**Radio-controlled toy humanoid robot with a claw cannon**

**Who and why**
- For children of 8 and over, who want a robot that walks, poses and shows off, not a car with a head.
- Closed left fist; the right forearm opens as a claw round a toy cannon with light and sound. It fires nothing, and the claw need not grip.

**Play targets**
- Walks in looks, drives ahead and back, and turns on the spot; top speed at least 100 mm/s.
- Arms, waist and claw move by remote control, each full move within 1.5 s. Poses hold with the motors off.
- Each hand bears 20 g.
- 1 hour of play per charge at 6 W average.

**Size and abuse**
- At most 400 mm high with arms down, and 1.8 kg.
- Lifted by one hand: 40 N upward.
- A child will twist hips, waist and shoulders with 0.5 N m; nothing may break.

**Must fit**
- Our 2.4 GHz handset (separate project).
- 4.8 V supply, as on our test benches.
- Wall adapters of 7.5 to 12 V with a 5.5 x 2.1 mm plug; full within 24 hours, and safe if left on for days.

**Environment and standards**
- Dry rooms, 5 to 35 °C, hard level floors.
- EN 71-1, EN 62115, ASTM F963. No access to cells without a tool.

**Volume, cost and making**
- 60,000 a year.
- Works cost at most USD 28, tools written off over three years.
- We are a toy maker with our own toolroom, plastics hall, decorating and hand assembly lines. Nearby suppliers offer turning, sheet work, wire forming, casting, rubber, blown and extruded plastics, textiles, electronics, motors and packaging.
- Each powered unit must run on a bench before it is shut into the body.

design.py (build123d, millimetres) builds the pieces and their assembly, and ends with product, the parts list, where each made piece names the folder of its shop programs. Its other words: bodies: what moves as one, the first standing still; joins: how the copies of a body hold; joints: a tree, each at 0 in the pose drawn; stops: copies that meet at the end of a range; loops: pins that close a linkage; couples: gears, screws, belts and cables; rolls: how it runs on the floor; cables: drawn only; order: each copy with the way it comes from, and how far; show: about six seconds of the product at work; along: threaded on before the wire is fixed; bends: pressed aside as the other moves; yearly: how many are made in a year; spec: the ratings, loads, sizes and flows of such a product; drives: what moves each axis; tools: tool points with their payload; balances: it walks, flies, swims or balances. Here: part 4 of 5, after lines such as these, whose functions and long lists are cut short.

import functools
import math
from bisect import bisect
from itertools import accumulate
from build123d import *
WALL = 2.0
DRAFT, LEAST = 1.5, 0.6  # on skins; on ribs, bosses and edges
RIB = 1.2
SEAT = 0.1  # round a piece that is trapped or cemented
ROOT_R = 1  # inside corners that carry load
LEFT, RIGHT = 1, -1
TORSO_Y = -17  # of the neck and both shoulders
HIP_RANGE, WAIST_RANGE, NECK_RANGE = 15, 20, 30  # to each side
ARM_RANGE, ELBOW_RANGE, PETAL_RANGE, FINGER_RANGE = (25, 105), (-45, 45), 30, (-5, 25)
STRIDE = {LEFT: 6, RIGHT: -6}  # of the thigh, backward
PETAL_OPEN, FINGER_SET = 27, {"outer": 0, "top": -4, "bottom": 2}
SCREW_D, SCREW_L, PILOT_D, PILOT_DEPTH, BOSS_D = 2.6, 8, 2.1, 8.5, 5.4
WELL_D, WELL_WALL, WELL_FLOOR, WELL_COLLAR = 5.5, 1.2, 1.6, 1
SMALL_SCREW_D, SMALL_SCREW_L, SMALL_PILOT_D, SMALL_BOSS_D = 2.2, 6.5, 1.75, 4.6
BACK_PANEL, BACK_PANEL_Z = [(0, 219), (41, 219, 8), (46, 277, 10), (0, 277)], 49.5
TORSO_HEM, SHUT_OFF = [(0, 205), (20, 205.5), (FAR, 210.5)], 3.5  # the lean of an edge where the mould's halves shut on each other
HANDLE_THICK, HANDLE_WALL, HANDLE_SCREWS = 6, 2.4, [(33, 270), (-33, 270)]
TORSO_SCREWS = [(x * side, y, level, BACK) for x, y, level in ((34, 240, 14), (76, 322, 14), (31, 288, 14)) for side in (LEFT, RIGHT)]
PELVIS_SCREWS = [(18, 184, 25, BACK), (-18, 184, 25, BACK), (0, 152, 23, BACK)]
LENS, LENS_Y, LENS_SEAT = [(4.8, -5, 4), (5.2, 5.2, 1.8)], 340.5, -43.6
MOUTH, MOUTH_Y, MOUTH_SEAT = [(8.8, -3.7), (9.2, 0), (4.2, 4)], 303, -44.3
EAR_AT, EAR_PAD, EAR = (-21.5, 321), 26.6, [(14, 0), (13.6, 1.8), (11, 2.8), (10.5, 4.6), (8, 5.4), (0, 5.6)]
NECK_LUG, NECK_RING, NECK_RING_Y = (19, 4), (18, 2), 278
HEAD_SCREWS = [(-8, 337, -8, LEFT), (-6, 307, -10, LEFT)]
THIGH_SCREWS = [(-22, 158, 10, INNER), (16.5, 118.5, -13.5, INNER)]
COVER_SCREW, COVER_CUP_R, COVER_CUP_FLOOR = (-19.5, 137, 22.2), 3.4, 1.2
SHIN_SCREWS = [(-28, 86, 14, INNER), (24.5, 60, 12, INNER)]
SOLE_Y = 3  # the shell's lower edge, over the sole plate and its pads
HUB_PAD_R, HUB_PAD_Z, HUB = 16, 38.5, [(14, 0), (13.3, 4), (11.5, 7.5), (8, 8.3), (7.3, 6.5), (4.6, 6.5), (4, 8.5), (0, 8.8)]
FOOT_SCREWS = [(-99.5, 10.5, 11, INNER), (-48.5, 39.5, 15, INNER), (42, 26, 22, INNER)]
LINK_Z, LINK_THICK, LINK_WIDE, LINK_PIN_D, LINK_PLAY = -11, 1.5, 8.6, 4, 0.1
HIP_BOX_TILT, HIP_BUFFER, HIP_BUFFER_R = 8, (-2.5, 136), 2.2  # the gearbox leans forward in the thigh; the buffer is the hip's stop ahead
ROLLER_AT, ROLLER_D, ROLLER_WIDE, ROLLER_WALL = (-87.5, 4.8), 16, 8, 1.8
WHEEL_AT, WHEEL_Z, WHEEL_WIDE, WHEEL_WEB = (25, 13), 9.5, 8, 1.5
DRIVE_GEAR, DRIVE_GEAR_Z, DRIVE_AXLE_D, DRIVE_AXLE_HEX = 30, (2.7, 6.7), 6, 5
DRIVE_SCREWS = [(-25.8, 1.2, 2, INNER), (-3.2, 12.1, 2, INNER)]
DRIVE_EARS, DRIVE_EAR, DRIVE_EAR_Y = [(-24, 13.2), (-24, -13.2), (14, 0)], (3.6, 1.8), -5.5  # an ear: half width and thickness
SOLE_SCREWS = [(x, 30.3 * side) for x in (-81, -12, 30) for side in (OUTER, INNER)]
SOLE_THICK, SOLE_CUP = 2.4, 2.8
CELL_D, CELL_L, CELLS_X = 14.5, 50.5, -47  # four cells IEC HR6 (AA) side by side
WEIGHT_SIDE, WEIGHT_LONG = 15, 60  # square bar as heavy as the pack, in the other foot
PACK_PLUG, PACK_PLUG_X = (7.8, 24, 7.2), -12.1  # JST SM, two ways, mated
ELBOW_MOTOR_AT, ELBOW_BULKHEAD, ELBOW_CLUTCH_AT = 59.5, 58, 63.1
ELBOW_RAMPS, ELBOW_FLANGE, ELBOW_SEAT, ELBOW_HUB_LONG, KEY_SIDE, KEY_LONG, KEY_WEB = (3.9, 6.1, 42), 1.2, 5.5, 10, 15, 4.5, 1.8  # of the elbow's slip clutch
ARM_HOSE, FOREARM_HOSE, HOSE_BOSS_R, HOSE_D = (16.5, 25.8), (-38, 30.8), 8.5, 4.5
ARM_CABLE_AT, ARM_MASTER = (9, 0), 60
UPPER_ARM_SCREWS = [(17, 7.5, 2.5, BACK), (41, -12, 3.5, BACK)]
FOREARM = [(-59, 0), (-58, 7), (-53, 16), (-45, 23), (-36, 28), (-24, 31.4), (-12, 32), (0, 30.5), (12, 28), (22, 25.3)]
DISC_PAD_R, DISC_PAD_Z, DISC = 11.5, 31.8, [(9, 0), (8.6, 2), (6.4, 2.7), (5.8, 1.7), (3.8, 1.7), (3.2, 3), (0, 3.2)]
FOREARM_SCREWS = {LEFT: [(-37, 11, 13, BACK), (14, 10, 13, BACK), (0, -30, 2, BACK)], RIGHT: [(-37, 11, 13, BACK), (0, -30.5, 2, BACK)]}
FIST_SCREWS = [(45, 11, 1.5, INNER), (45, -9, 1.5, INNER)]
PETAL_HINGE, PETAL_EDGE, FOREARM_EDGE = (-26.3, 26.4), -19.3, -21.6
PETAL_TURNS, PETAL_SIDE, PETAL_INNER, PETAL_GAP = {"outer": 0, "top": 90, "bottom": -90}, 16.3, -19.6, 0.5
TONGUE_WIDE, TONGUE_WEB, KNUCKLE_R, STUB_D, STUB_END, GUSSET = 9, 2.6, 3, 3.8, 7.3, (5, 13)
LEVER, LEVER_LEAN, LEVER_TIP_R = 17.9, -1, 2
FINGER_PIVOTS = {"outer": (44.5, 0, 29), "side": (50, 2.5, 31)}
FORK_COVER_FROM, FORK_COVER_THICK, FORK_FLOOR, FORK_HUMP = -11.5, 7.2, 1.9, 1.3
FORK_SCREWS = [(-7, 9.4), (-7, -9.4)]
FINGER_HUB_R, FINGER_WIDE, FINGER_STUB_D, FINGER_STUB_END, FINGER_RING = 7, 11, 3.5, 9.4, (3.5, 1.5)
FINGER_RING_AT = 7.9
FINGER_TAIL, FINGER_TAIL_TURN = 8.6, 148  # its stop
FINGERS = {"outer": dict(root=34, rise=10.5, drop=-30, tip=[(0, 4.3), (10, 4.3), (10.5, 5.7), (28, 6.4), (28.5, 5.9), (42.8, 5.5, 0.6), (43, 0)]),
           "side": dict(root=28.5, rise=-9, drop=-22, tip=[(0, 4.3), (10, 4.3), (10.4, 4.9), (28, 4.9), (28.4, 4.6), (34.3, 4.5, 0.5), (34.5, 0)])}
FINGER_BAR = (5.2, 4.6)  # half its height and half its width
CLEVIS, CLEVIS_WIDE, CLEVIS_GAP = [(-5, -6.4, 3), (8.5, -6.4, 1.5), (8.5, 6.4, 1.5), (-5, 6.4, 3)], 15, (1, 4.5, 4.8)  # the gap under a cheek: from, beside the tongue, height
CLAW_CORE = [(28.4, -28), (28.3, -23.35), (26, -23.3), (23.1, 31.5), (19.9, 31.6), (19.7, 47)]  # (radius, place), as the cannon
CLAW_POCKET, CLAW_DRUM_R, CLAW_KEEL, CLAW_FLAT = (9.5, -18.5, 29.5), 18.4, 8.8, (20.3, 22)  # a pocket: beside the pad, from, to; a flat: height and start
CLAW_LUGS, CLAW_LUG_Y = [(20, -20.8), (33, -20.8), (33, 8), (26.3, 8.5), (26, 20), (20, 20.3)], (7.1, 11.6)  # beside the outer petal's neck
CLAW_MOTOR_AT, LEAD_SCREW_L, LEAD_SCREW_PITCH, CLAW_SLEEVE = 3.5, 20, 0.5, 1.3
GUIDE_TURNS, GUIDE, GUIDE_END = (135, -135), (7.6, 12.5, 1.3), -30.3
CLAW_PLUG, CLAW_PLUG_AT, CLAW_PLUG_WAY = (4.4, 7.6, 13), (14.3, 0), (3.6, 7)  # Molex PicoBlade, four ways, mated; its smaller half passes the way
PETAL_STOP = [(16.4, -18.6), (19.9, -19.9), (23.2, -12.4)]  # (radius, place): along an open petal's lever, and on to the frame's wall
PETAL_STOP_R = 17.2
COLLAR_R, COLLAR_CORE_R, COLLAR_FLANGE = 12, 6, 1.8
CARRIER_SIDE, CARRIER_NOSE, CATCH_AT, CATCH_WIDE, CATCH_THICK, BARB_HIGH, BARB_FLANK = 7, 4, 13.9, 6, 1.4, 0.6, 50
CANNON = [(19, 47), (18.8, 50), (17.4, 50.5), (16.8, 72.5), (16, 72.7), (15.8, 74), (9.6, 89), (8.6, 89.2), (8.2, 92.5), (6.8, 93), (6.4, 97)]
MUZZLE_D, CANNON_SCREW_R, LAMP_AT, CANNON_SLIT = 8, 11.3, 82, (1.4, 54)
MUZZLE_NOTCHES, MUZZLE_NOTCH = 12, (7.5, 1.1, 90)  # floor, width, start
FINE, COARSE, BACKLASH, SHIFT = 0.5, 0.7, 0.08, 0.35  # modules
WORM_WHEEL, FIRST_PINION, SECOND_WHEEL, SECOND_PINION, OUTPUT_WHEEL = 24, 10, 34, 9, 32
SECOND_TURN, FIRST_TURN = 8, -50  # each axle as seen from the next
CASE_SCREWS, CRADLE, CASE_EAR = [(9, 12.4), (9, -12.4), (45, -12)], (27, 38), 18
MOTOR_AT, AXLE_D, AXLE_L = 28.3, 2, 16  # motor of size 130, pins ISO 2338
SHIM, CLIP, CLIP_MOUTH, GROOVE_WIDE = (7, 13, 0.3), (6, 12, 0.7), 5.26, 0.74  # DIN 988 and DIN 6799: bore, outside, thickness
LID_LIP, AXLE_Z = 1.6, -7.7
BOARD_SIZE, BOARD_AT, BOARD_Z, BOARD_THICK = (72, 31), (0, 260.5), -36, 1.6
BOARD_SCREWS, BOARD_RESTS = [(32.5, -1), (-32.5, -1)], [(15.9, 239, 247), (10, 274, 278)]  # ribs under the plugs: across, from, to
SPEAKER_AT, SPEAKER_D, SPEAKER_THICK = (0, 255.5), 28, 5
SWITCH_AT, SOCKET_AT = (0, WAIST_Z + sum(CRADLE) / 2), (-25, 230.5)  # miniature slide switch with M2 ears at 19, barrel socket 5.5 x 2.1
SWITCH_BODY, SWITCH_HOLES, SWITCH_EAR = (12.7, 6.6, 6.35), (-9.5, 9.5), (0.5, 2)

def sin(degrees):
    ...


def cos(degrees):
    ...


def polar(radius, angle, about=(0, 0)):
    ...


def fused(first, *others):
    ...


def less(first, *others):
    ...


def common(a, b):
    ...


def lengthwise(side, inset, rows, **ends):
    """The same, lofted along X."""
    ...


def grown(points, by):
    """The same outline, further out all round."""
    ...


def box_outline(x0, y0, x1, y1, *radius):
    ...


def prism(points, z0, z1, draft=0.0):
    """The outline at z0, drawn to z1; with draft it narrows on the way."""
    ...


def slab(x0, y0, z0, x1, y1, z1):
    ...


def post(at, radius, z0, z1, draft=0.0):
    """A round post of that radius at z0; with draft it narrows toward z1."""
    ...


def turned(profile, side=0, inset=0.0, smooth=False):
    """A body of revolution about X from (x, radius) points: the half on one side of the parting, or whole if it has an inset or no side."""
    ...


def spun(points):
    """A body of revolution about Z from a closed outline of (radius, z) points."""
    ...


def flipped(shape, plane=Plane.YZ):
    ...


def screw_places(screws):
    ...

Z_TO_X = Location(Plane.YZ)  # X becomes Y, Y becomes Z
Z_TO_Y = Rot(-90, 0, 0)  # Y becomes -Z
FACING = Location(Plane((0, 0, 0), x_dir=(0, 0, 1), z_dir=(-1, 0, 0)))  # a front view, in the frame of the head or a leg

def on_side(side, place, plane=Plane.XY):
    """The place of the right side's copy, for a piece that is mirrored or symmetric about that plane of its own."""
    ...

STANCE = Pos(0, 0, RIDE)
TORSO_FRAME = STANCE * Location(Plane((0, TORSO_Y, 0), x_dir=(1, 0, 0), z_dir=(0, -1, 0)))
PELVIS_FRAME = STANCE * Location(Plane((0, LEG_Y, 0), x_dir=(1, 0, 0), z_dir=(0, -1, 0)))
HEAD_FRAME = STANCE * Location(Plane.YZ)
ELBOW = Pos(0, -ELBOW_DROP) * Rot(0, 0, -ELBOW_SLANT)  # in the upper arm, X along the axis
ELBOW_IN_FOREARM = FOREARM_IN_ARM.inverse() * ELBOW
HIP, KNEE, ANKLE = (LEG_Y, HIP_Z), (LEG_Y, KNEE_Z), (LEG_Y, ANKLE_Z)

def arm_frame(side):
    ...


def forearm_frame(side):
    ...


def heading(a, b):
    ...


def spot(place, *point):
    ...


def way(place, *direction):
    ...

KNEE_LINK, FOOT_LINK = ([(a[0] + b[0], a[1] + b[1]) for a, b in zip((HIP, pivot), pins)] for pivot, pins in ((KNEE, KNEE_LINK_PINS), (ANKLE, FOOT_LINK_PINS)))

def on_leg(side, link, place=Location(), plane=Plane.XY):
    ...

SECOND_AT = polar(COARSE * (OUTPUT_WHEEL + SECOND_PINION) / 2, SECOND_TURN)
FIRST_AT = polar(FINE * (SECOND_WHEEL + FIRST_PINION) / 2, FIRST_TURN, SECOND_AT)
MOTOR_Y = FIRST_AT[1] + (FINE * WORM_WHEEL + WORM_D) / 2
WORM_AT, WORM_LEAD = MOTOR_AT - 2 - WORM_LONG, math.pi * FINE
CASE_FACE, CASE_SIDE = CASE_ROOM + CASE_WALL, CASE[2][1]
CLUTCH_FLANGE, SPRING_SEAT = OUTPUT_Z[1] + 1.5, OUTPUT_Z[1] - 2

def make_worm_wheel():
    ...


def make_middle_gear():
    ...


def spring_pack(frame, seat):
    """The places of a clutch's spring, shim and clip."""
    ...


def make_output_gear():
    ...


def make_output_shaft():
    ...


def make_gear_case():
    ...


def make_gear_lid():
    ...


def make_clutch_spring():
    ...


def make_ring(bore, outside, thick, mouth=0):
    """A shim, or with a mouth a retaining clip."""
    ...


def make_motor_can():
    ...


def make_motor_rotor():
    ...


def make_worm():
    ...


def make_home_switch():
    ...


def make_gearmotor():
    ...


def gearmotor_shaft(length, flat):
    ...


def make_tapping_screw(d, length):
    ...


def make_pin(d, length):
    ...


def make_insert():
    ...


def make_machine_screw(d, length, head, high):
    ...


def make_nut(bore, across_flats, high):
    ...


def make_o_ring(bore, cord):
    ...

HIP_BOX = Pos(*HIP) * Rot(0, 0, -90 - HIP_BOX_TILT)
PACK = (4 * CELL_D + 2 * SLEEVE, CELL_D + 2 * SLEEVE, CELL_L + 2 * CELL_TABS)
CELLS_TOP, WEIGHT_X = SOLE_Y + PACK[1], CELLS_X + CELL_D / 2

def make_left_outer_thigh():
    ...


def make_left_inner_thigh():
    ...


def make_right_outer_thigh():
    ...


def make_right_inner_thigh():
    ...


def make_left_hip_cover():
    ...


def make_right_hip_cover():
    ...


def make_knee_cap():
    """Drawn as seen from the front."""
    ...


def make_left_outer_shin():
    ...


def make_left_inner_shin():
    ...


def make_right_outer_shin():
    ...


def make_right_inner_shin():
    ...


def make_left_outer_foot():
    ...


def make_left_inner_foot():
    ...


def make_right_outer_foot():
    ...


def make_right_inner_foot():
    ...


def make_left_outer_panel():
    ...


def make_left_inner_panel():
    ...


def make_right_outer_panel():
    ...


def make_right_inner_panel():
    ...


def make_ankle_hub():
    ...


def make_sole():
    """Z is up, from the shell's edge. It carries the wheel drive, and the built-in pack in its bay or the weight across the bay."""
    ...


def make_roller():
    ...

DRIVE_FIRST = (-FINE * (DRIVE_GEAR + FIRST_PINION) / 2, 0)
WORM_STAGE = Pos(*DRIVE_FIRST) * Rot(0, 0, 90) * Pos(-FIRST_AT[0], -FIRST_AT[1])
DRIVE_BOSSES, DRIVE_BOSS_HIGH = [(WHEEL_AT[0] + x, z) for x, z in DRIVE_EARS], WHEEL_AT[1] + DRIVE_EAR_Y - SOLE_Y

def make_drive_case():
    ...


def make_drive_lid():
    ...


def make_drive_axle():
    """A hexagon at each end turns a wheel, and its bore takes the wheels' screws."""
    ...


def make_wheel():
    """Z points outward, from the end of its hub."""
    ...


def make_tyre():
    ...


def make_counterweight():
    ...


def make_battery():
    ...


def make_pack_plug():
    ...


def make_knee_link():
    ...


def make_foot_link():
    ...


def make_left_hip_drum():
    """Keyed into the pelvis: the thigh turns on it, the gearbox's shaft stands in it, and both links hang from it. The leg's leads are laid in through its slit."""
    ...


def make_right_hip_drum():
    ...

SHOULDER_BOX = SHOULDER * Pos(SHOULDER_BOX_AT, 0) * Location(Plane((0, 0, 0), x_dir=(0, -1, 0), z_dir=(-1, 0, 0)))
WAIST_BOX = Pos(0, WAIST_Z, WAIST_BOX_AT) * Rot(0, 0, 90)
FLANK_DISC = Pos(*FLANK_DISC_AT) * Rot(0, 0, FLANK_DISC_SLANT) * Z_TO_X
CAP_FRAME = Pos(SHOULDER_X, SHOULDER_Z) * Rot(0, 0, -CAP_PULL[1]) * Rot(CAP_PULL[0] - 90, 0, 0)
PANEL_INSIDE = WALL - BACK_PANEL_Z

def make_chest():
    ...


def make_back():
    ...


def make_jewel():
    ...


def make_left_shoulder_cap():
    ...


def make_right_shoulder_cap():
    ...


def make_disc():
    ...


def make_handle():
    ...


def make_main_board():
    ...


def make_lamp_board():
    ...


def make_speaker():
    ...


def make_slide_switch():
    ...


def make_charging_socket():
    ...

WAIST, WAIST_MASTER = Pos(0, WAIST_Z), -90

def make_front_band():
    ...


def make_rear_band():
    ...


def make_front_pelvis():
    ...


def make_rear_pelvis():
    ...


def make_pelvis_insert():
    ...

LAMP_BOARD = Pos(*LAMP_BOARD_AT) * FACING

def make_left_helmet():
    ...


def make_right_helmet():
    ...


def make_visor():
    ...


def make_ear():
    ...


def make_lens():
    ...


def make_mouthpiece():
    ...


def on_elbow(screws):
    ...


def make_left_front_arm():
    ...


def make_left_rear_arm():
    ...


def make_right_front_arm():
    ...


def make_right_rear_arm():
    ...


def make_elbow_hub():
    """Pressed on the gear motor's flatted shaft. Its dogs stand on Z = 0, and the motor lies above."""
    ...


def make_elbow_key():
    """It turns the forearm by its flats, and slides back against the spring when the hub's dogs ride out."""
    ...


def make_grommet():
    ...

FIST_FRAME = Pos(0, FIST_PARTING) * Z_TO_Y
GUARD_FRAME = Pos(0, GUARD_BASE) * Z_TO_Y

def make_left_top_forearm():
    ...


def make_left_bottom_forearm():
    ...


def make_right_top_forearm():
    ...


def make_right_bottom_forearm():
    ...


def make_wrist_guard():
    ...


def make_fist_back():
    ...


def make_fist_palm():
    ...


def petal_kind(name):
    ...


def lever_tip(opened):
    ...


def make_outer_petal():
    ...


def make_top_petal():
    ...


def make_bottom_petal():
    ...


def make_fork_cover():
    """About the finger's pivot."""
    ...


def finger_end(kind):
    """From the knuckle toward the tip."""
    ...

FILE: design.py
def finger_pegs(kind):
    size = FINGERS[kind]
    return [polar(size["root"] / 2, size["rise"]), spot(finger_end(kind), CLEVIS[1][0] + 0.6, 0)]


def finger_hollows(kind, side, grow=0.0):
    _, _, (start, _), *_, (end, radius, _), _ = FINGERS[kind]["tip"]
    tip, outer = [(start + 2.5 - grow, 0), (start + 3 - grow, radius - 2 + grow), (end - 2.6 + grow, radius - 2.5 + grow), (end - 2 + grow, 0)], finger_end(kind)
    holes = [post(at, 1.25 + grow, 0, side * (2.4 + grow)) for at in finger_pegs(kind) if side < 0]
    knuckle = outer * prism(grown(box_outline(-3, -2.6, 6.3, 2.6, 1.5), grow), 0, side * (CLEVIS_WIDE / 2 - WALL + grow), 3)
    return [knuckle, post((0, 0), FINGER_HUB_R - WALL + grow, 0, side * (3.4 + grow), 3), outer * turned(tip, side, 1e-3), *holes]


def clevis(kind, side, grow=0.0):
    return finger_end(kind) * prism(grown(CLEVIS, grow), 0, side * CLEVIS_WIDE / 2, SHUT_OFF)


def clevis_gaps(kind, side, higher=0.0):
    """They part the cheek from the tongue."""
    start, beside, high = CLEVIS_GAP
    return [finger_end(kind) * prism(box_outline(start, hand * beside, 12, hand * 12), side * (high + higher), 0, -LEAST) for hand in (1, -1)]


def finger_half(kind, side):
    """About its pivot, Z along the pivot's axis."""
    size, half, outer, (high, wide) = FINGERS[kind], FINGER_WIDE / 2, finger_end(kind), FINGER_BAR
    tail = [(0, 0), polar(FINGER_HUB_R - 0.5, FINGER_TAIL_TURN - 19), polar(FINGER_TAIL, FINGER_TAIL_TURN), polar(FINGER_TAIL, 180 - FINGER_RANGE[1])]
    with BuildPart() as finger:
        add([post((0, 0), FINGER_HUB_R, 0, side * half, LEAST), prism(tail, 0, side * half, LEAST)])
        add(post((0, 0), FINGER_STUB_D / 2, side * half, side * FINGER_STUB_END, LEAST))
        add(Rot(0, 0, size["rise"]) * lengthwise(side, 0, [(x, -high, high, wide, wide, 5) for x in (1, size["root"])], count=2))
        add([clevis(kind, side), outer * turned(size["tip"], side)])
        add([*clevis_gaps(kind, side), *finger_hollows(kind, side)], mode=Mode.SUBTRACT)
        if kind == "outer":  # grip slots
            long, radius, _ = size["tip"][-2]
            slots = [outer * prism(box_outline(long - x - 1.8, y, long - x, y + 2.8), side * 2, side * 8, -LEAST) for x in (3, 6.5, 10) for y in (-3.5, 0.7)]
            add([less(slot, outer * turned([(0, radius - 1), (long, radius - 1)])) for slot in slots], mode=Mode.SUBTRACT)
        if side > 0:
            add([post(at, 1.2, 0, -2) for at in finger_pegs(kind)])
    return finger.part


def make_thumb_peg_half():
    return finger_half("outer", 1)


def make_thumb_hole_half():
    return finger_half("outer", -1)


def make_finger_peg_half():
    return finger_half("side", 1)


def make_finger_hole_half():
    return finger_half("side", -1)


# The frame, the collar and the cannon are drawn with Z along the forearm, and X toward the outer petal.
CLAW_FRONT, CLAW_REAR = CLAW_CORE[-1][1], CLAW_CORE[0][1]
COLLAR_GROOVE, COLLAR_END = [(COLLAR_CORE_R, LEVER_TIP_R + 0.1), (COLLAR_R, LEVER_TIP_R + 0.35)], LEVER_TIP_R + 0.1 + COLLAR_FLANGE
CANNON_SCREWS = [(0, CANNON_SCREW_R), (0, -CANNON_SCREW_R)]
BARB_BASE = BARB_HIGH * cos(BARB_FLANK) / sin(BARB_FLANK)


@functools.cache
def claw_room(inset):
    """The hollow of the frame: a drum, and a cross that runs under the pads and the keels."""
    (_, rear), _, (radius, start), (end, face), *_ = CLAW_CORE
    (pad, pocket, _), low = CLAW_POCKET, CLAW_REAR - 1
    cone = spun([(0, low), (radius - inset - 0.4, low), (end - inset, face), (0, face)])
    arms = [prism(box_outline(-x, -y, x, y), pocket - 3, top - inset, LEAST) for x, y, top in ((pad - inset, 30, CLAW_FLAT[1]), (30, CLAW_KEEL - inset, face))]
    mouth, floor = CLAW_DRUM_R - inset + 0.2, CLAW_FRONT - inset
    drum = spun([(0, low), (mouth, low), (mouth - (floor - low) * sin(LEAST), floor, ROOT_R), (0, floor)])
    return fused(common(cone, fused(slab(-30, -30, low, 30, 30, pocket - inset - 0.1), *arms)), drum)


def across_claw(points, y0, y1, draft):
    """An outline in X and Z, drawn along Y."""
    return Rot(90, 0, 0) * prism(points, -y0, -y1, draft)


def claw_pockets():
    """Four pockets round the drum, and a flat before each pad."""
    (pad, start, end), (flat, flat_from) = CLAW_POCKET, CLAW_FLAT
    drum = post((0, 0), CLAW_DRUM_R, CLAW_REAR, CLAW_FRONT)
    with BuildPart() as pocket:
        add(across_claw(box_outline(pad, start, 40, end), CLAW_KEEL, 30, -LEAST))
        add(drum, mode=Mode.SUBTRACT)
        fillet([edge for edge in pocket.edges() if edge.center().X < 35 and edge.center().Y < 29], WALL / 2)
    pockets = [Rot(0, 0, turn) * one for one in (pocket.part, flipped(pocket.part, Plane.XZ)) for turn in (0, 180)]
    return pockets + [across_claw(box_outline(-30, flat_from, 30, CLAW_FRONT), y * flat, y * 30, -3) for y in (1, -1)]


def claw_flank(hand, y, low):
    """From a lug's inner face out to y."""
    inner = CLAW_LUG_Y[0] + (low - CLAW_LUGS[0][1]) * math.tan(math.radians(LEAST))
    return prism(box_outline(-35, hand * inner, 35, hand * y), low, CLAW_CORE[3][1] - 0.3, LEAST)


def claw_lugs():
    """They lie flush with the forearm when the claw is shut."""
    (inner, outer), skin = CLAW_LUG_Y, Z_TO_X.inverse() * turned(FOREARM, smooth=True)
    return [common(common(across_claw(CLAW_LUGS, hand * (inner - 1), hand * outer, 1), claw_flank(hand, 2 * outer, CLAW_REAR)), skin) for hand in (1, -1)]


def claw_motor_pocket(grow=0.0):
    return prism(box_outline(-6.03 - grow, -5.03 - grow, 6.03 + grow, 5.03 + grow), CLAW_MOTOR_AT - grow, CLAW_FRONT + 1, -LEAST)


def claw_plug_pocket(grow=0.0):
    (x, _), (thick, wide, long) = CLAW_PLUG_AT, CLAW_PLUG
    return prism(grown(box_outline(x - thick / 2, -wide / 2, x + thick / 2, wide / 2), SEAT + grow), CLAW_FRONT - long - SEAT - grow, CLAW_FRONT + 1, -LEAST)


def claw_notches():
    (x, r), half = PETAL_HINGE, TONGUE_WIDE / 2 + 0.3
    tools = [prism(box_outline(20, -half, 32, half), PETAL_EDGE + GUSSET[1] / 2, CLAW_REAR - 1, -LEAST),
             prism(box_outline(r - STUB_D / 2 - 0.1, -STUB_END - 0.3, 32, STUB_END + 0.3), x + STUB_D / 2 + 0.1, CLAW_REAR - 1, -LEAST)]
    return [Rot(0, 0, turn) * tool for turn in PETAL_TURNS.values() for tool in tools]


def petal_stops():
    """Ribs that stop the levers at the open end, while they are still in the collar's groove."""
    (inner, _), (_, tip), (_, root) = PETAL_STOP
    blade = prism(box_outline(PETAL_STOP_R, -RIB / 2, 30, RIB / 2), tip - 0.1, CLAW_CORE[3][1], -LEAST)
    side_view = across_claw([*PETAL_STOP, (30, root), (30, CLAW_FRONT), (inner, CLAW_FRONT)], -5, 5, 0)
    return [common(Rot(0, 0, turn) * common(blade, side_view), claw_room(1)) for turn in PETAL_TURNS.values()]


def make_claw_frame():
    r0, r1, thick = GUIDE
    with BuildPart() as frame:
        add(spun([(0, CLAW_REAR), *CLAW_CORE, (0, CLAW_FRONT)]))
        add(prism(box_outline(-28.2, -1.5, -24, 1.5), CLAW_CORE[1][1] - 0.5, -17, LEAST))  # key
        for pocket in claw_pockets():
            add(pocket, mode=Mode.SUBTRACT)
        add(claw_lugs())
        add(claw_room(WALL - 0.2), mode=Mode.SUBTRACT)
        add(common(claw_motor_pocket(CLAW_SLEEVE), claw_room(1)))
        add([Rot(0, 0, turn) * prism(box_outline(r0, -thick / 2, r1, thick / 2), GUIDE_END, CLAW_FRONT - 1, -LEAST) for turn in GUIDE_TURNS])
        add(common(prism(box_outline(5, -CLAW_PLUG[1] / 2 - CLAW_SLEEVE, 30, CLAW_PLUG[1] / 2 + CLAW_SLEEVE), CLAW_FRONT - CLAW_PLUG[2] - CLAW_SLEEVE - SEAT, CLAW_FRONT, -LEAST), claw_room(1)))
        add([claw_motor_pocket(), claw_plug_pocket(), prism(box_outline(7.8, -3.6, CLAW_PLUG_AT[0] - 3.6, 3.6), CLAW_FRONT - WALL + 0.2, CLAW_FRONT - 2 * CLAW_PLUG[2], -LEAST)], mode=Mode.SUBTRACT)
        for notch in claw_notches():
            add(notch, mode=Mode.SUBTRACT)
        add(petal_stops())
        with Locations((4.5, 0), (-4.5, 0)):
            Hole(0.9)
        add(post((0, 0), 2.1, CLAW_MOTOR_AT - 2, CLAW_MOTOR_AT), mode=Mode.SUBTRACT)
        with Locations((*CLAW_PLUG_AT, CLAW_FRONT - CLAW_PLUG[2])):
            Box(*CLAW_PLUG_WAY, 4 * CLAW_SLEEVE, mode=Mode.SUBTRACT)
        add([post(at, SMALL_SCREW_D / 2 + 0.1, CLAW_FRONT - 2, CLAW_FRONT) for at in CANNON_SCREWS], mode=Mode.SUBTRACT)
    return frame.part


def barb(grow=0.0):
    """On the +Y side of the carrier, and narrower than it; grown, it is the carrier's notch."""
    face, out = CARRIER_SIDE / 2, 2 * (BARB_BASE + grow)
    wedge = [(face - BARB_HIGH - grow, CATCH_AT), (face + BARB_HIGH + grow, CATCH_AT - out), (face + BARB_HIGH + grow, CATCH_AT + out)]
    half = CARRIER_SIDE if grow else CATCH_WIDE / 2 - 0.2
    return Z_TO_X * prism(wedge, -half, half)


def carrier_outline(grow=0.0):
    return grown(box_outline(-CARRIER_SIDE / 2, -CARRIER_SIDE / 2, CARRIER_SIDE / 2, CARRIER_SIDE / 2, 0.8), grow)


def make_claw_collar():
    end, (r0, _, thick), face = COLLAR_END, GUIDE, CARRIER_SIDE / 2 + SEAT
    half = [*COLLAR_GROOVE, (COLLAR_R, end), (0, end)]
    spring = prism(box_outline(-CATCH_WIDE / 2, face, CATCH_WIDE / 2, face + CATCH_THICK + 0.1), end, CATCH_AT + 2 * BARB_BASE + 0.2, LEAST)
    with BuildPart() as collar:
        add(spun([*half, *((r, -z) for r, z in half[::-1])]))
        add([Rot(0, 0, turn) * prism(box_outline(r0 - 0.3, -thick / 2 - 0.25, 14, thick / 2 + 0.25), -end, end) for turn in GUIDE_TURNS], mode=Mode.SUBTRACT)
        add(prism(carrier_outline(SEAT), end, -end, -LEAST), mode=Mode.SUBTRACT)
        add([Rot(0, 0, turn) * part for turn in (0, 180) for part in (spring, barb())])
    return collar.part


def make_nut_carrier():
    """The lead screw draws it, and the collar keeps it from turning. Both ends are tapered, so that the barbs climb on with a light push."""
    rear, front, nose = -COLLAR_END, CATCH_AT + CARRIER_NOSE, 1.6
    with BuildPart() as carrier:
        for end, hand in ((rear, -1), (front, 1)):
            slimmer = abs(end - hand * nose - CATCH_AT) * math.tan(math.radians(LEAST))
            add([prism(carrier_outline(), CATCH_AT, end - hand * nose, LEAST), prism(carrier_outline(-slimmer), end - hand * nose, end, 20)])
        add([Rot(0, 0, turn) * barb(0.03) for turn in (0, 180)], mode=Mode.SUBTRACT)
        add([post((0, 0), 2, front, front - 4), post((0, 0), 1.65, front - 4, rear, -LEAST)], mode=Mode.SUBTRACT)
    return carrier.part


def make_claw_plug():
    with BuildPart() as plug:
        Box(*CLAW_PLUG, align=(Align.CENTER, Align.CENTER, Align.MAX))
    return plug.part


def cannon_skin(inset=0.0):
    plain = [(r - inset, z - inset * k) for (r, z), k in zip((CANNON[2], CANNON[5], CANNON[6]), (0, 0.3, 0.3))]
    return spun([(0, CLAW_FRONT - 1), (plain[0][0] + 0.1, CLAW_FRONT - 1), *plain[1:], (0, plain[-1][1])] if inset else [(0, CLAW_FRONT), *CANNON, (0, CANNON[-1][1])])


def make_cannon():
    with BuildPart() as cannon:
        add(cannon_skin())
        ribs = [post(at, SMALL_BOSS_D / 2 + 0.1, CLAW_FRONT - 2, CANNON[-1][1], -LEAST) for at in CANNON_SCREWS]
        ribs += [prism(box_outline(-0.6, side * CANNON_SCREW_R, 0.6, side * 20), CLAW_FRONT - 2, CANNON[-1][1], -LEAST) for side in (1, -1)]
        add(less(cannon_skin(WALL), *ribs, post((0, 0), 4, LAMP_AT + 1, CANNON[-1][1], -LEAST)), mode=Mode.SUBTRACT)
        (wide, start), (floor, end) = CANNON_SLIT, CANNON[4]
        add([prism(box_outline(-wide / 2, side * (floor + 0.3), wide / 2, side * 20), start, end, -LEAST) for side in (1, -1)], mode=Mode.SUBTRACT)  # run out to the step
        with PolarLocations(0, MUZZLE_NOTCHES):
            add(prism(box_outline(MUZZLE_NOTCH[0], -MUZZLE_NOTCH[1] / 2, 10, MUZZLE_NOTCH[1] / 2), MUZZLE_NOTCH[2], CANNON[-1][1], -LEAST), mode=Mode.SUBTRACT)
        add([post(at, SMALL_PILOT_D / 2 + 0.05, CLAW_FRONT, CLAW_FRONT + 8, LEAST) for at in CANNON_SCREWS], mode=Mode.SUBTRACT)
        add([post((0, 0), 2.55, LAMP_AT, CANNON[6][1], LEAST), post((0, 0), MUZZLE_D / 2, CANNON[-1][1], CANNON[6][1], 2)], mode=Mode.SUBTRACT)
    return cannon.part


def make_lamp():
    with BuildPart() as lamp:  # 5 mm LED
        add(spun([(0, 0), (2.9, 0), (2.9, 1), (2.48, 1), (2.48, 8.6, 2.4), (0, 8.6)]))
        add([slab(x - 0.25, -0.25, 0, x + 0.25, 0.25, -4) for x in (-1.27, 1.27)])
    return lamp.part


# Places in the product
SIDES, NAMED = (LEFT, RIGHT), {LEFT: "left", RIGHT: "right"}
OVER = Rot(180, 0, 0)
SOLE, LINK_PLANE = Pos(0, SOLE_Y) * Z_TO_Y, Pos(0, 0, LINK_Z + LINK_THICK / 2)


def on_arm(side, place=Location(), plane=Plane.XZ):
    return on_side(side, arm_frame(side) * place, plane)


def on_forearm(side, place=Location(), plane=Plane.XZ):
    return on_side(side, forearm_frame(side) * place, plane)


def in_torso(side, place):
    return on_side(side, TORSO_FRAME * place, Plane.XZ)


def meshed(angle, teeth, other, toward):
    """The angle of a wheel that lies in that direction from its mate."""
    return toward + 180 + 180 / other - (angle - toward) * teeth / other


def worm_stage(frame, first):
    """The places of motor, worm and worm wheel, when the wheel stands at that angle."""
    gap = FIRST_AT[0] + FINE * WORM_WHEEL / 2 * math.radians(90 - first - 180 / WORM_WHEEL)
    spin = Pos(0, MOTOR_Y) * Rot(180 - 360 * (gap - WORM_AT) / WORM_LEAD, 0, 0)
    return {"first": frame * Pos(*FIRST_AT) * Rot(0, 0, first), "worm": frame * spin * Pos(WORM_AT, 0) * Z_TO_X, "motor": frame * Pos(MOTOR_AT, MOTOR_Y) * Z_TO_X * Rot(0, 180, 0)}


def gearbox(frame, socket, master):
    """The places of its parts, when the shaft sits in a socket whose master flat lies at that angle."""
    out = round(heading(way(frame.inverse() * socket, *polar(1, master)), (0, 0)), 6)
    second = meshed(out, OUTPUT_WHEEL, SECOND_PINION, SECOND_TURN)
    first = meshed(second, SECOND_WHEEL, FIRST_PINION, FIRST_TURN)
    return {"case": frame, "output": frame * Rot(0, 0, out), "middle": frame * Pos(*SECOND_AT) * Rot(0, 0, second), **worm_stage(frame, first), **spring_pack(frame, SPRING_SEAT)}


def wheel_drive(frame):
    return {"case": frame, **worm_stage(frame * WORM_STAGE, meshed(0, DRIVE_GEAR, FIRST_PINION, 180) - 90)}


GEARBOXES = {**{f"{NAMED[s]} hip": gearbox(on_leg(s, "thigh", HIP_BOX, Plane.XZ), on_leg(s, "hip"), 90 - HIP_BOX_TILT) for s in SIDES},
             "waist": gearbox(TORSO_FRAME * WAIST_BOX, PELVIS_FRAME, WAIST_MASTER),
             **{f"{NAMED[s]} shoulder": gearbox(in_torso(s, SHOULDER_BOX), on_arm(s, Z_TO_X, Plane.XY), ARM_MASTER) for s in SIDES}}
BOXES = GEARBOXES.values()
WHEEL_DRIVES = [wheel_drive(on_leg(s, "foot", Pos(*WHEEL_AT))) for s in SIDES]
WHEEL_PLACES = [drive["case"] * turn * Pos(0, 0, WHEEL_Z) for drive in WHEEL_DRIVES for turn in (Location(), OVER)]
AXLES = [*(box["case"] * Pos(*at, AXLE_Z) for box in BOXES for at in (FIRST_AT, SECOND_AT)),
         *(on_leg(s, "foot", place * Pos(0, 0, -AXLE_L / 2), Plane.XZ) for s in SIDES for place in (Pos(*ROLLER_AT), Pos(*WHEEL_AT) * Pos(*DRIVE_FIRST)))]

ELBOW_MOTORS = [on_arm(s, ELBOW * Pos(ELBOW_MOTOR_AT, 0) * Z_TO_X) for s in SIDES]
ELBOW_KEYS = [on_forearm(s, ELBOW_IN_FOREARM * Pos(ELBOW_CLUTCH_AT, 0) * Z_TO_X * Rot(0, 180, 0)) for s in SIDES]
ELBOW_SHAFTS = [key * Pos(0, 0, ELBOW_CLUTCH_AT - ELBOW_MOTOR_AT) * Rot(0, 180, 0) for key in ELBOW_KEYS]
CLUTCHES = [*BOXES, *(spring_pack(key, -KEY_WEB) for key in ELBOW_KEYS)]
GROMMETS = [place for s in SIDES for place in (on_arm(s, ELBOW * Pos(*ARM_HOSE) * Z_TO_Y), on_forearm(s, Pos(*FOREARM_HOSE) * Z_TO_Y))]

CLAW = on_forearm(RIGHT, Z_TO_X)
CLAW_MOTOR = CLAW * Pos(0, 0, CLAW_MOTOR_AT) * OVER
COLLAR_AT = lever_tip(PETAL_OPEN)[0]
PETAL_AXIS = Pos(PETAL_HINGE[0], 0, PETAL_HINGE[1])
PETALS = {name: on_forearm(RIGHT, Rot(turn - 90, 0, 0) * PETAL_AXIS * Rot(0, -PETAL_OPEN, 0) * PETAL_AXIS.inverse()) for name, turn in PETAL_TURNS.items()}
FORKS = {name: frame * Pos(x, -y if name == "top" else y, z) for name, frame in PETALS.items() for x, y, z in [FINGER_PIVOTS[petal_kind(name)]]}
KNUCKLE_PINS = {name: fork * Rot(90, 0, 0) * Rot(0, 0, FINGER_SET[name]) for name, fork in FORKS.items()}
DISCS = [*(in_torso(s, FLANK_DISC) for s in SIDES),
         *(frame * Pos(0, 0, DISC_PAD_Z) for frame in (on_forearm(LEFT), on_forearm(LEFT, OVER), PETALS["top"], PETALS["bottom"]))]
SWITCH = TORSO_FRAME * Pos(*SWITCH_AT, PANEL_INSIDE)

SCREWS = {**{f"{NAMED[s]} {link}": [on_leg(s, link, place, Plane.XZ) for place in screw_places(screws)]
             for s in SIDES for link, screws in (("thigh", THIGH_SCREWS), ("shin", SHIN_SCREWS), ("foot", FOOT_SCREWS))},
          **{f"{NAMED[s]} sole": [on_leg(s, "foot", SOLE * Pos(*at, SOLE_CUP - WELL_FLOOR) * OVER, Plane.XZ) for at in SOLE_SCREWS] for s in SIDES},
          **{f"{NAMED[s]} drive": [drive["case"] * place for place in screw_places(DRIVE_SCREWS)] for s, drive in zip(SIDES, WHEEL_DRIVES)},
          **{f"{NAMED[s]} wheels": [place * Pos(0, 0, WHEEL_WIDE) for place in WHEEL_PLACES[2 * k:2 * k + 2]] for k, s in enumerate(SIDES)},
          **{f"{NAMED[s]} arm": [on_arm(s, place) for place in screw_places(on_elbow(UPPER_ARM_SCREWS))] for s in SIDES},
          **{f"{NAMED[s]} forearm": [on_forearm(s, place) for place in screw_places(FOREARM_SCREWS[s])] for s in SIDES},
          "fist": [on_forearm(LEFT, FIST_FRAME * place) for place in screw_places(FIST_SCREWS)],
          "head": [HEAD_FRAME * place for place in screw_places(HEAD_SCREWS)],
          "torso": [TORSO_FRAME * place for place in screw_places(TORSO_SCREWS)],
          "handle": [TORSO_FRAME * Pos(*at, -BACK_PANEL_Z - 2) * OVER for at in HANDLE_SCREWS],
          "pelvis": [PELVIS_FRAME * place for place in screw_places(PELVIS_SCREWS)]}
SMALL_SCREWS = {**{name: [box["case"] * Pos(*at, CASE_FACE) for at in CASE_SCREWS] for name, box in GEARBOXES.items()},
                **{name: [fork * Pos(*at, -FORK_FLOOR) * OVER for at in FORK_SCREWS] for name, fork in FORKS.items()},
                **{f"{NAMED[s]} hip cover": [on_leg(s, "thigh", Pos(*COVER_SCREW) * Pos(0, 0, COVER_CUP_FLOOR), Plane.XZ)] for s in SIDES},
                **{f"{NAMED[s]} drive ears": [on_leg(s, "foot", SOLE * Pos(*at, DRIVE_BOSS_HIGH + DRIVE_EAR[1]), Plane.XZ) for at in DRIVE_BOSSES] for s in SIDES},
                "cannon": [CLAW * Pos(*at, CLAW_FRONT - WALL + 0.2) * OVER for at in CANNON_SCREWS],
                "board": [TORSO_FRAME * Pos(*BOARD_AT) * Pos(*at, BOARD_Z) for at in BOARD_SCREWS]}

if __name__ == "__main__":
    case, lid, shaft, spring, shim, clip = make_gear_case(), make_gear_lid(), make_output_shaft(), make_clutch_spring(), make_ring(*SHIM), make_ring(*CLIP, CLIP_MOUTH)
    worm, worm_wheel, middle_gear, output_gear, home_switch = make_worm(), make_worm_wheel(), make_middle_gear(), make_output_gear(), make_home_switch()
    motor, rotor, gearmotor, elbow_shaft, key = make_motor_can(), make_motor_rotor(), make_gearmotor(), gearmotor_shaft(10, True), make_elbow_key()
    screw, small_screw = make_tapping_screw(SCREW_D, SCREW_L), make_tapping_screw(SMALL_SCREW_D, SMALL_SCREW_L)
    axle, motor_screw, finger_ring, grommet = make_pin(AXLE_D, AXLE_L), make_machine_screw(1.6, 3, 3.2, 1.3), make_o_ring(*FINGER_RING), make_grommet()
    knee_cap, knee_link, foot_link, hub, sole, roller = make_knee_cap(), make_knee_link(), make_foot_link(), make_ankle_hub(), make_sole(), make_roller()
    ear, disc, fork_cover, peg_half, hole_half = make_ear(), make_disc(), make_fork_cover(), make_finger_peg_half(), make_finger_hole_half()
    drive_case, drive_lid, drive_axle, wheel, tyre, wheel_motor, wheel_rotor = make_drive_case(), make_drive_lid(), make_drive_axle(), make_wheel(), make_tyre(), make_motor_can(), make_motor_rotor()
    elbow_hub, switch_screw = make_elbow_hub(), make_machine_screw(2, 4, 4, 1.6)
    assembly = Compound(children=[
        PELVIS_FRAME * make_front_pelvis(),  # Front pelvis-1
        PELVIS_FRAME * make_rear_pelvis(),  # Rear pelvis-1
        PELVIS_FRAME * make_pelvis_insert(),  # Pelvis insert-1
        PELVIS_FRAME * make_front_band(),  # Front band-1
        PELVIS_FRAME * make_rear_band(),  # Rear band-1
        on_leg(LEFT, "hip", Pos(*HIP)) * make_left_hip_drum(),  # Left hip drum-1
        on_leg(LEFT, "thigh") * make_left_outer_thigh(),  # Left outer thigh-1
        on_leg(LEFT, "thigh") * make_left_inner_thigh(),  # Left inner thigh-1
        on_leg(LEFT, "thigh") * make_left_hip_cover(),  # Left hip cover-1
        on_leg(LEFT, "shin") * make_left_outer_shin(),  # Left outer shin-1
        on_leg(LEFT, "shin") * make_left_inner_shin(),  # Left inner shin-1
        on_leg(LEFT, "foot") * make_left_outer_foot(),  # Left outer foot-1
        on_leg(LEFT, "foot") * make_left_inner_foot(),  # Left inner foot-1
        on_leg(LEFT, "foot") * make_left_outer_panel(),  # Left outer panel-1
        on_leg(LEFT, "foot") * make_left_inner_panel(),  # Left inner panel-1
        on_leg(RIGHT, "hip", Pos(*HIP)) * make_right_hip_drum(),  # Right hip drum-1
        on_leg(RIGHT, "thigh") * make_right_outer_thigh(),  # Right outer thigh-1
        on_leg(RIGHT, "thigh") * make_right_inner_thigh(),  # Right inner thigh-1
        on_leg(RIGHT, "thigh") * make_right_hip_cover(),  # Right hip cover-1
        on_leg(RIGHT, "shin") * make_right_outer_shin(),  # Right outer shin-1
        on_leg(RIGHT, "shin") * make_right_inner_shin(),  # Right inner shin-1
        on_leg(RIGHT, "foot") * make_right_outer_foot(),  # Right outer foot-1
        on_leg(RIGHT, "foot") * make_right_inner_foot(),  # Right inner foot-1
        on_leg(RIGHT, "foot") * make_right_outer_panel(),  # Right outer panel-1
        on_leg(RIGHT, "foot") * make_right_inner_panel(),  # Right inner panel-1
        *[on_leg(s, "thigh") * FACING * knee_cap for s in SIDES],  # Knee cap
        *[on_leg(s, "knee link", LINK_PLANE) * knee_link for s in SIDES],  # Knee link
        *[on_leg(s, "foot link", LINK_PLANE) * foot_link for s in SIDES],  # Foot link
        *[on_leg(s, "foot", Pos(*ANKLE, HUB_PAD_Z), Plane.XZ) * hub for s in SIDES],  # Ankle hub
        *[on_leg(s, "foot", SOLE, Plane.XZ) * sole for s in SIDES],  # Sole
        *[drive["case"] * drive_case for drive in WHEEL_DRIVES],  # Drive case
        *[drive["case"] * drive_lid for drive in WHEEL_DRIVES],  # Drive lid
        *[drive["case"] * drive_axle for drive in WHEEL_DRIVES],  # Drive axle
        *[drive["motor"] * wheel_motor for drive in WHEEL_DRIVES],  # Wheel motor
        *[drive["motor"] * wheel_rotor for drive in WHEEL_DRIVES],  # Wheel motor rotor
        *[place * wheel for place in WHEEL_PLACES],  # Wheel
        *[place * tyre for place in WHEEL_PLACES],  # Tyre
        *[on_leg(s, "foot", Pos(*ROLLER_AT)) * roller for s in SIDES],  # Roller
        on_leg(LEFT, "foot", Pos(CELLS_X, SOLE_Y + PACK[1] / 2)) * make_battery(),  # Battery-1

        on_leg(LEFT, "foot", SOLE * Pos(PACK_PLUG_X, 0)) * make_pack_plug(),  # Battery plug-1
        on_leg(RIGHT, "foot", Pos(WEIGHT_X, SOLE_Y + WEIGHT_SIDE / 2)) * make_counterweight(),  # Counterweight-1
        TORSO_FRAME * make_chest(),  # Chest-1
        TORSO_FRAME * make_back(),  # Back-1
        TORSO_FRAME * make_jewel(),  # Jewel-1
        in_torso(LEFT, CAP_FRAME) * make_left_shoulder_cap(),  # Left shoulder cap-1
        in_torso(RIGHT, CAP_FRAME) * make_right_shoulder_cap(),  # Right shoulder cap-1
        *[place * disc for place in DISCS],  # Disc
        TORSO_FRAME * Pos(0, 0, -BACK_PANEL_Z) * make_handle(),  # Handle-1
        TORSO_FRAME * Pos(*BOARD_AT, BOARD_Z - BOARD_THICK) * make_main_board(),  # Main board-1
        TORSO_FRAME * Pos(*SPEAKER_AT, PANEL_INSIDE) * make_speaker(),  # Speaker-1
        SWITCH * make_slide_switch(),  # Power switch-1
        *[SWITCH * Pos(x, 0, -WALL) * OVER * switch_screw for x in SWITCH_HOLES],  # Switch screw
        TORSO_FRAME * Pos(*SOCKET_AT, -BACK_PANEL_Z) * OVER * make_charging_socket(),  # Charging socket-1
        TORSO_FRAME * Pos(*SOCKET_AT, PANEL_INSIDE) * make_nut(8, 10, 2),  # Socket nut-1
        HEAD_FRAME * make_left_helmet(),  # Left helmet-1
        HEAD_FRAME * make_right_helmet(),  # Right helmet-1
        HEAD_FRAME * FACING * make_visor(),  # Visor-1
        HEAD_FRAME * FACING * Pos(0, LENS_Y, -LENS_SEAT) * make_lens(),  # Lens-1
        HEAD_FRAME * FACING * Pos(0, MOUTH_Y, -MOUTH_SEAT) * make_mouthpiece(),  # Mouthpiece-1
        *[on_side(s, HEAD_FRAME * Pos(*EAR_AT, EAR_PAD), Plane.XZ) * ear for s in SIDES],  # Ear
        HEAD_FRAME * LAMP_BOARD * make_lamp_board(),  # Lamp board-1
        STANCE * Pos(0, TORSO_Y, NECK_RING_Y) * make_o_ring(*NECK_RING),  # Neck ring-1
        on_arm(LEFT) * make_left_front_arm(),  # Left front arm-1
        on_arm(LEFT) * make_left_rear_arm(),  # Left rear arm-1
        on_arm(RIGHT, plane=Plane.XY) * make_right_front_arm(),  # Right front arm-1
        on_arm(RIGHT, plane=Plane.XY) * make_right_rear_arm(),  # Right rear arm-1
        on_forearm(LEFT) * make_left_top_forearm(),  # Left top forearm-1
        on_forearm(LEFT) * make_left_bottom_forearm(),  # Left bottom forearm-1
        on_forearm(RIGHT, plane=Plane.XY) * make_right_top_forearm(),  # Right top forearm-1
        on_forearm(RIGHT, plane=Plane.XY) * make_right_bottom_forearm(),  # Right bottom forearm-1
        *[place * grommet for place in GROMMETS],  # Hose socket
        *[place * gearmotor for place in ELBOW_MOTORS],  # Elbow gearmotor
        *[place * elbow_shaft for place in ELBOW_SHAFTS],  # Elbow shaft
        *[place * elbow_hub for place in ELBOW_KEYS],  # Elbow hub
        *[place * key for place in ELBOW_KEYS],  # Elbow key
        on_forearm(LEFT, GUARD_FRAME) * make_wrist_guard(),  # Wrist guard-1
        on_forearm(LEFT, FIST_FRAME) * make_fist_back(),  # Fist back-1
        on_forearm(LEFT, FIST_FRAME) * make_fist_palm(),  # Fist palm-1
        CLAW * make_claw_frame(),  # Claw frame-1
        CLAW * make_cannon(),  # Cannon-1
        CLAW * Pos(0, 0, LAMP_AT) * make_lamp(),  # Cannon lamp-1
        CLAW_MOTOR * make_gearmotor(),  # Claw gearmotor-1
        CLAW_MOTOR * gearmotor_shaft(LEAD_SCREW_L, False),  # Claw screw-1
        *[CLAW_MOTOR * Pos(x, 0, CLAW_SLEEVE) * motor_screw for x in (-4.5, 4.5)],  # Motor screw
        CLAW * Pos(0, 0, COLLAR_AT) * make_claw_collar(),  # Claw collar-1
        CLAW * Pos(0, 0, COLLAR_AT) * make_nut_carrier(),  # Nut carrier-1
        CLAW * Pos(0, 0, COLLAR_AT + CATCH_AT + CARRIER_NOSE) * make_insert(),  # Collar nut-1
        CLAW * Pos(*CLAW_PLUG_AT, CLAW_FRONT - SEAT) * make_claw_plug(),  # Claw plug-1
        PETALS["outer"] * make_outer_petal(),  # Outer petal-1
        PETALS["top"] * make_top_petal(),  # Top petal-1
        PETALS["bottom"] * make_bottom_petal(),  # Bottom petal-1
        *[fork * fork_cover for fork in FORKS.values()],  # Fork cover
        KNUCKLE_PINS["outer"] * make_thumb_peg_half(),  # Thumb peg half-1
        KNUCKLE_PINS["outer"] * make_thumb_hole_half(),  # Thumb hole half-1
        *[KNUCKLE_PINS[name] * peg_half for name in ("top", "bottom")],  # Finger peg half
        *[KNUCKLE_PINS[name] * hole_half for name in ("top", "bottom")],  # Finger hole half
        *[pin * Pos(0, 0, s * FINGER_RING_AT) * finger_ring for pin in KNUCKLE_PINS.values() for s in SIDES],  # Finger ring
        *[box["case"] * case for box in BOXES],  # Gear case
        *[box["case"] * lid for box in BOXES],  # Gear lid
        *[box["case"] * home_switch for box in BOXES],  # Home switch
        *[box["motor"] * motor for box in BOXES],  # Motor
        *[box["motor"] * rotor for box in BOXES],  # Motor rotor
        *[box["worm"] * worm for box in (*BOXES, *WHEEL_DRIVES)],  # Worm
        *[box["first"] * worm_wheel for box in (*BOXES, *WHEEL_DRIVES)],  # Worm wheel
        *[box["middle"] * middle_gear for box in BOXES],  # Middle gear
        *[box["output"] * output_gear for box in BOXES],  # Output gear
        *[box["output"] * shaft for box in BOXES],  # Output shaft
        *[clutch["spring"] * spring for clutch in CLUTCHES],  # Clutch spring
        *[clutch["shim"] * shim for clutch in CLUTCHES],  # Clutch shim
        *[clutch["clip"] * clip for clutch in CLUTCHES],  # Clutch retainer
        *[place * axle for place in AXLES],  # Axle
        *[place * screw for places in SCREWS.values() for place in places],  # Screw
        *[place * small_screw for places in SMALL_SCREWS.values() for place in places],  # Small screw
    ])

WHITE, GREY, DARK, BLUE, NATURAL = "#f2f2f0 plastic", "#747473 plastic", "#444446 plastic", "#1a52c0 plastic", "#e8e2d0 plastic"
MOULDED = {
    ("ABS", WHITE): ["Front pelvis", "Rear pelvis", "Chest", "Back", "Left helmet", "Right helmet", "Knee cap", "Claw frame", "Outer petal", "Top petal", "Bottom petal", "Fork cover", "Sole",
                     *(f"{side} {half}" for side in ("Left", "Right") for half in ("outer thigh", "inner thigh", "outer shin", "inner shin", "outer foot", "inner foot",
                                                                                   "front arm", "rear arm", "top forearm", "bottom forearm"))],
    ("ABS", GREY): ["Left hip cover", "Right hip cover", "Cannon", "Thumb peg half", "Thumb hole half", "Finger peg half", "Finger hole half", "Mouthpiece", "Wrist guard"],
    ("ABS", DARK): ["Pelvis insert", "Front band", "Rear band", "Ankle hub", "Left shoulder cap", "Right shoulder cap", "Disc", "Handle", "Lens", "Fist back", "Fist palm",
                    "Gear case", "Gear lid", "Drive case", "Drive lid", "Wheel"],
    ("ABS", BLUE): ["Ear", "Jewel", "Left outer panel", "Left inner panel", "Right outer panel", "Right inner panel"],
    ("PC", "#101012 plastic"): ["Visor"],
    ("acetal (POM)", NATURAL): ["Worm wheel", "Middle gear", "Output gear", "Output shaft", "Elbow key", "Claw collar", "Nut carrier", "Roller", "Drive axle"],
    ("acetal (POM)", DARK): ["Left hip drum", "Right hip drum"],
    ("TPE", "black rubber"): ["Tyre"],
    ("zinc", "zinc steel"): ["Elbow hub"],
}
MOTOR, ELBOW_MOTOR = "DC motor 130, carbon brushes, 4.8 V 11000 rpm, 2.8 A stalled", "N20 gear motor 298:1, high power, 4.8 V, 1.3 A stalled"
WHEEL_MOTOR = "DC motor 130, carbon brushes, 4.8 V 9000 rpm, 1.2 A stalled"
CLAW_DRIVE = "N20 gear motor 10:1 with M3 threaded shaft, 4.8 V, 0.6 A stalled"
BOUGHT = {
    "Screw": {"bought": f"TAPPING {SCREW_D}x{SCREW_L}"},
    "Small screw": {"bought": f"TAPPING {SMALL_SCREW_D}x{SMALL_SCREW_L}"},
    "Motor screw": {"bought": "ISO7045 M1.6x3"},  # set with thread locker, as is the switch's
    "Switch screw": {"bought": "ISO7045 M2x4"},
    "Axle": {"bought": f"ISO2338 {AXLE_D}x{AXLE_L}"},
    "Neck ring": {"bought": "ORING {}x{}".format(*NECK_RING)},
    "Finger ring": {"bought": "ORING {}x{}".format(*FINGER_RING)},
    "Collar nut": {"bought": "INSERT M3x4"},
    "Cannon lamp": {"bought": "LED 5"},
    "Charging socket": {"bought": "JACK 5.5x2.1"},
    "Socket nut": {"bought": "panel nut M8x1, 10 across flats", "material": "brass", "finish": "nickel", "threads": [{"male": False, "d": 8, "pitch": 1, "from": [0, 0, 0], "to": [0, 0, 2]}]},
    "Clutch retainer": {"bought": f"DIN6799 {CLIP[0]}"},
    "Clutch shim": {"bought": "shim ring DIN 988 {}x{}x{}".format(*SHIM), "material": "spring steel", "finish": "steel"},
    "Motor": {"bought": MOTOR, "finish": "zinc steel", "grams": 12},
    "Motor rotor": {"bought": MOTOR, "finish": "steel", "grams": 6},
    "Wheel motor": {"bought": WHEEL_MOTOR, "finish": "zinc steel", "grams": 12},
    "Wheel motor rotor": {"bought": WHEEL_MOTOR, "finish": "steel", "grams": 6},
    "Worm": {"bought": "worm, module 0.5, one start, bore 2", "material": "brass", "finish": "brass", "grams": 1},
    "Home switch": {"bought": "leaf switch, normally open, 0.5 A", "finish": "black plastic", "grams": 0.1, "flexible": True},
    "Elbow gearmotor": {"bought": ELBOW_MOTOR, "finish": "steel", "grams": 9},
    "Elbow shaft": {"bought": ELBOW_MOTOR, "finish": "steel", "grams": 1},
    "Claw gearmotor": {"bought": CLAW_DRIVE, "finish": "steel", "grams": 9,
                       "threads": [{"male": False, "d": 1.6, "pitch": 0.35, "from": [x, 0, 0], "to": [x, 0, -2.2]} for x in (-4.5, 4.5)]},
    "Claw screw": {"bought": CLAW_DRIVE, "finish": "steel", "grams": 2, "threads": [{"male": True, "d": 3, "pitch": LEAD_SCREW_PITCH, "from": [0, 0, 1], "to": [0, 0, LEAD_SCREW_L]}]},
    "Hose socket": {"bought": "cable grommet for 4.5 cable", "material": "rubber", "finish": "black rubber", "grams": 0.5},
    "Battery": {"bought": "NiMH battery pack 4 x AA, 4.8 V 1300 mAh, with PTC fuse", "finish": "green plastic", "grams": 108},
    "Battery plug": {"bought": "keyed plug and socket JST SM, two ways, 3 A", "finish": "black plastic", "grams": 1},
    "Claw plug": {"bought": "keyed plug and socket Molex PicoBlade, four ways, 1 A", "finish": "white plastic", "grams": 0.4},
    "Speaker": {"bought": "speaker 28 mm, 8 ohm 0.5 W", "finish": "black plastic", "grams": 7},
    "Power switch": {"bought": "miniature slide switch, changeover, 3 A, ears tapped M2 at 19 mm", "finish": "black plastic", "grams": 2,
                     "threads": [{"male": False, "d": 2, "pitch": 0.4, "from": [x, 0, 0], "to": [x, 0, SWITCH_EAR[1]]} for x in SWITCH_HOLES]},
}


def folder(name):
    return name.lower().replace(" ", "_")


PIECES = {**{name: {"folder": folder(name), "material": material, "finish": finish} for (material, finish), names in MOULDED.items() for name in names},
          **{name: {"folder": folder(name), "material": "FR4", "finish": "#1c6b34 plastic"} for name in ("Main board", "Lamp board")},
          **{name: {"folder": folder(name), "material": "galvanised steel DX51D", "finish": "zinc steel"} for name in ("Knee link", "Foot link")},
          "Clutch spring": {"folder": "clutch_spring", "material": "spring steel", "finish": "steel"},
          "Counterweight": {"folder": "counterweight", "material": "mild steel S235", "finish": "zinc steel"}, **BOUGHT}


def copies(number, *names):
    return [f"{name}-{number}" for name in names]


def screws(*groups):
    """The copies of the screws that hold these groups."""
    return [f"{name}-{k + 1}" for name, table in (("Screw", SCREWS), ("Small screw", SMALL_SCREWS))
            for k, group in enumerate(group for group, places in table.items() for _ in places) if group in groups]


def hinge(name, on, frame, span=None, moves=None, **more):
    """About the frame's Z."""
    return {"name": name, "type": "hinge", "on": on, "moves": moves or name, "at": spot(frame), "axis": way(frame, 0, 0, 1), **({"range": span} if span else {}), **more}


def put(pieces, frame=None, direction=(0, 0, 1), travel=60):
    return {"put": [pieces] if isinstance(pieces, str) else pieces, **({"from": way(frame, *direction), "travel": travel} if frame else {})}


def group(name, *steps):
    return {"group": name, "steps": list(steps)}


UP, DOWN, AHEAD, BEHIND = (0, 0, 1), (0, 0, -1), (1, 0, 0), (-1, 0, 0)
SWITCH_SCREWS = ["Switch screw-1", "Switch screw-2"]
BODIES = {"pelvis": copies(1, "Front pelvis", "Rear pelvis", "Pelvis insert", "Front band", "Rear band") + screws("pelvis"),
          "torso": [*copies(1, "Chest", "Back", "Jewel", "Left shoulder cap", "Right shoulder cap", "Handle", "Main board", "Speaker", "Power switch", "Charging socket", "Socket nut", "Disc"),
                    "Disc-2", *SWITCH_SCREWS, *screws("torso", "handle", "board")],
          "head": [*copies(1, "Left helmet", "Right helmet", "Visor", "Lens", "Mouthpiece", "Lamp board", "Neck ring", "Ear"), "Ear-2", *screws("head")]}
JOINS, JOINTS, STOPS, LOOPS, COUPLES, WHEELS, BENDS, DRIVES, ORDER = ([] for _ in range(9))
# The greased slip clutches let go before a gearbox's teeth yield, and at about what an elbow's gear motor bears for a moment
GEARBOX_TORQUE, CLUTCH_SLIP, ELBOW_TORQUE, ELBOW_SLIP = 0.3, 0.5, 0.15, 0.2
SPRING_PACK = ("Clutch spring", "Clutch shim", "Clutch retainer")


def foot_axles(n):
    """Of the roller, and of the wheel drive's worm wheel."""
    return [f"Axle-{2 * (len(BOXES) + n) - k}" for k in (1, 0)]


def clutch_group(name, frame, shaft, driven, n):
    spring, shim, clip = copies(n, *SPRING_PACK)
    JOINS.append([clip, shaft, "snap"])
    return group(f"{name} clutch", put(shaft), *(put(piece, frame, DOWN, 25) for piece in (driven, spring, shim)), put(clip, CLUTCHES[n - 1]["clip"], BEHIND, 12))


# Legs. Knee and ankle have no range of their own: the two links lead them from the hip.
for n, s in enumerate(SIDES, 1):
    side, title, leg = NAMED[s], NAMED[s].title(), on_leg(s, "hip", plane=Plane.XZ)
    outer, inner = ({link: f"{title} {half} {link}-1" for link in ("thigh", "shin", "foot", "panel")} for half in ("outer", "inner"))
    drum, cover, load = f"{title} hip drum-1", f"{title} hip cover-1", ["Battery-1", "Battery plug-1"] if s == LEFT else ["Counterweight-1"]
    hip_range = [end - STRIDE[s] for end in (-HIP_RANGE, HIP_RANGE)]
    BODIES["pelvis"].append(drum)
    BODIES |= {f"{side} thigh": [outer["thigh"], inner["thigh"], cover, f"Knee cap-{n}", *screws(f"{side} thigh", f"{side} hip cover")],
               f"{side} shin": [outer["shin"], inner["shin"], *screws(f"{side} shin")],
               f"{side} foot": [outer["foot"], inner["foot"], outer["panel"], inner["panel"], *copies(n, "Ankle hub", "Sole", "Drive case", "Drive lid", "Wheel motor"), *foot_axles(n), *load,
                                *screws(f"{side} foot", f"{side} sole", f"{side} drive", f"{side} drive ears")],
               **{f"{side} {name.lower()}": copies(n, name) for name in ("Knee link", "Foot link", "Roller")}}
    JOINS += [[cover, outer["thigh"], "glue"], [f"Knee cap-{n}", outer["thigh"], "glue"], [f"Ankle hub-{n}", outer["foot"], "glue"],
              *([half["panel"], half["foot"], "glue"] for half in (outer, inner))]
    JOINTS += [hinge(f"{side} hip", "pelvis", on_leg(s, "hip", Pos(*HIP)), hip_range, f"{side} thigh"),
               hinge(f"{side} knee", f"{side} thigh", on_leg(s, "thigh", Pos(*KNEE)), moves=f"{side} shin"),
               hinge(f"{side} ankle", f"{side} shin", on_leg(s, "shin", Pos(*ANKLE)), moves=f"{side} foot"),
               hinge(f"{side} roller", f"{side} foot", on_leg(s, "foot", Pos(*ROLLER_AT)))]
    STOPS += [{"joint": f"{side} hip", "at": end, "between": [inner["thigh"], drum]} for end in hip_range]
    WHEELS.append([f"{side} roller", f"Roller-{n}"])
    for link, led, pins in (("knee link", "shin", KNEE_LINK), ("foot link", "foot", FOOT_LINK)):
        JOINTS.append(hinge(f"{side} {link}", "pelvis", on_leg(s, link, LINK_PLANE)))
        LOOPS.append({"between": [f"{side} {link}", f"{side} {led}"], "at": spot(on_leg(s, led, Pos(*pins[1]) * LINK_PLANE)), "axis": AHEAD})
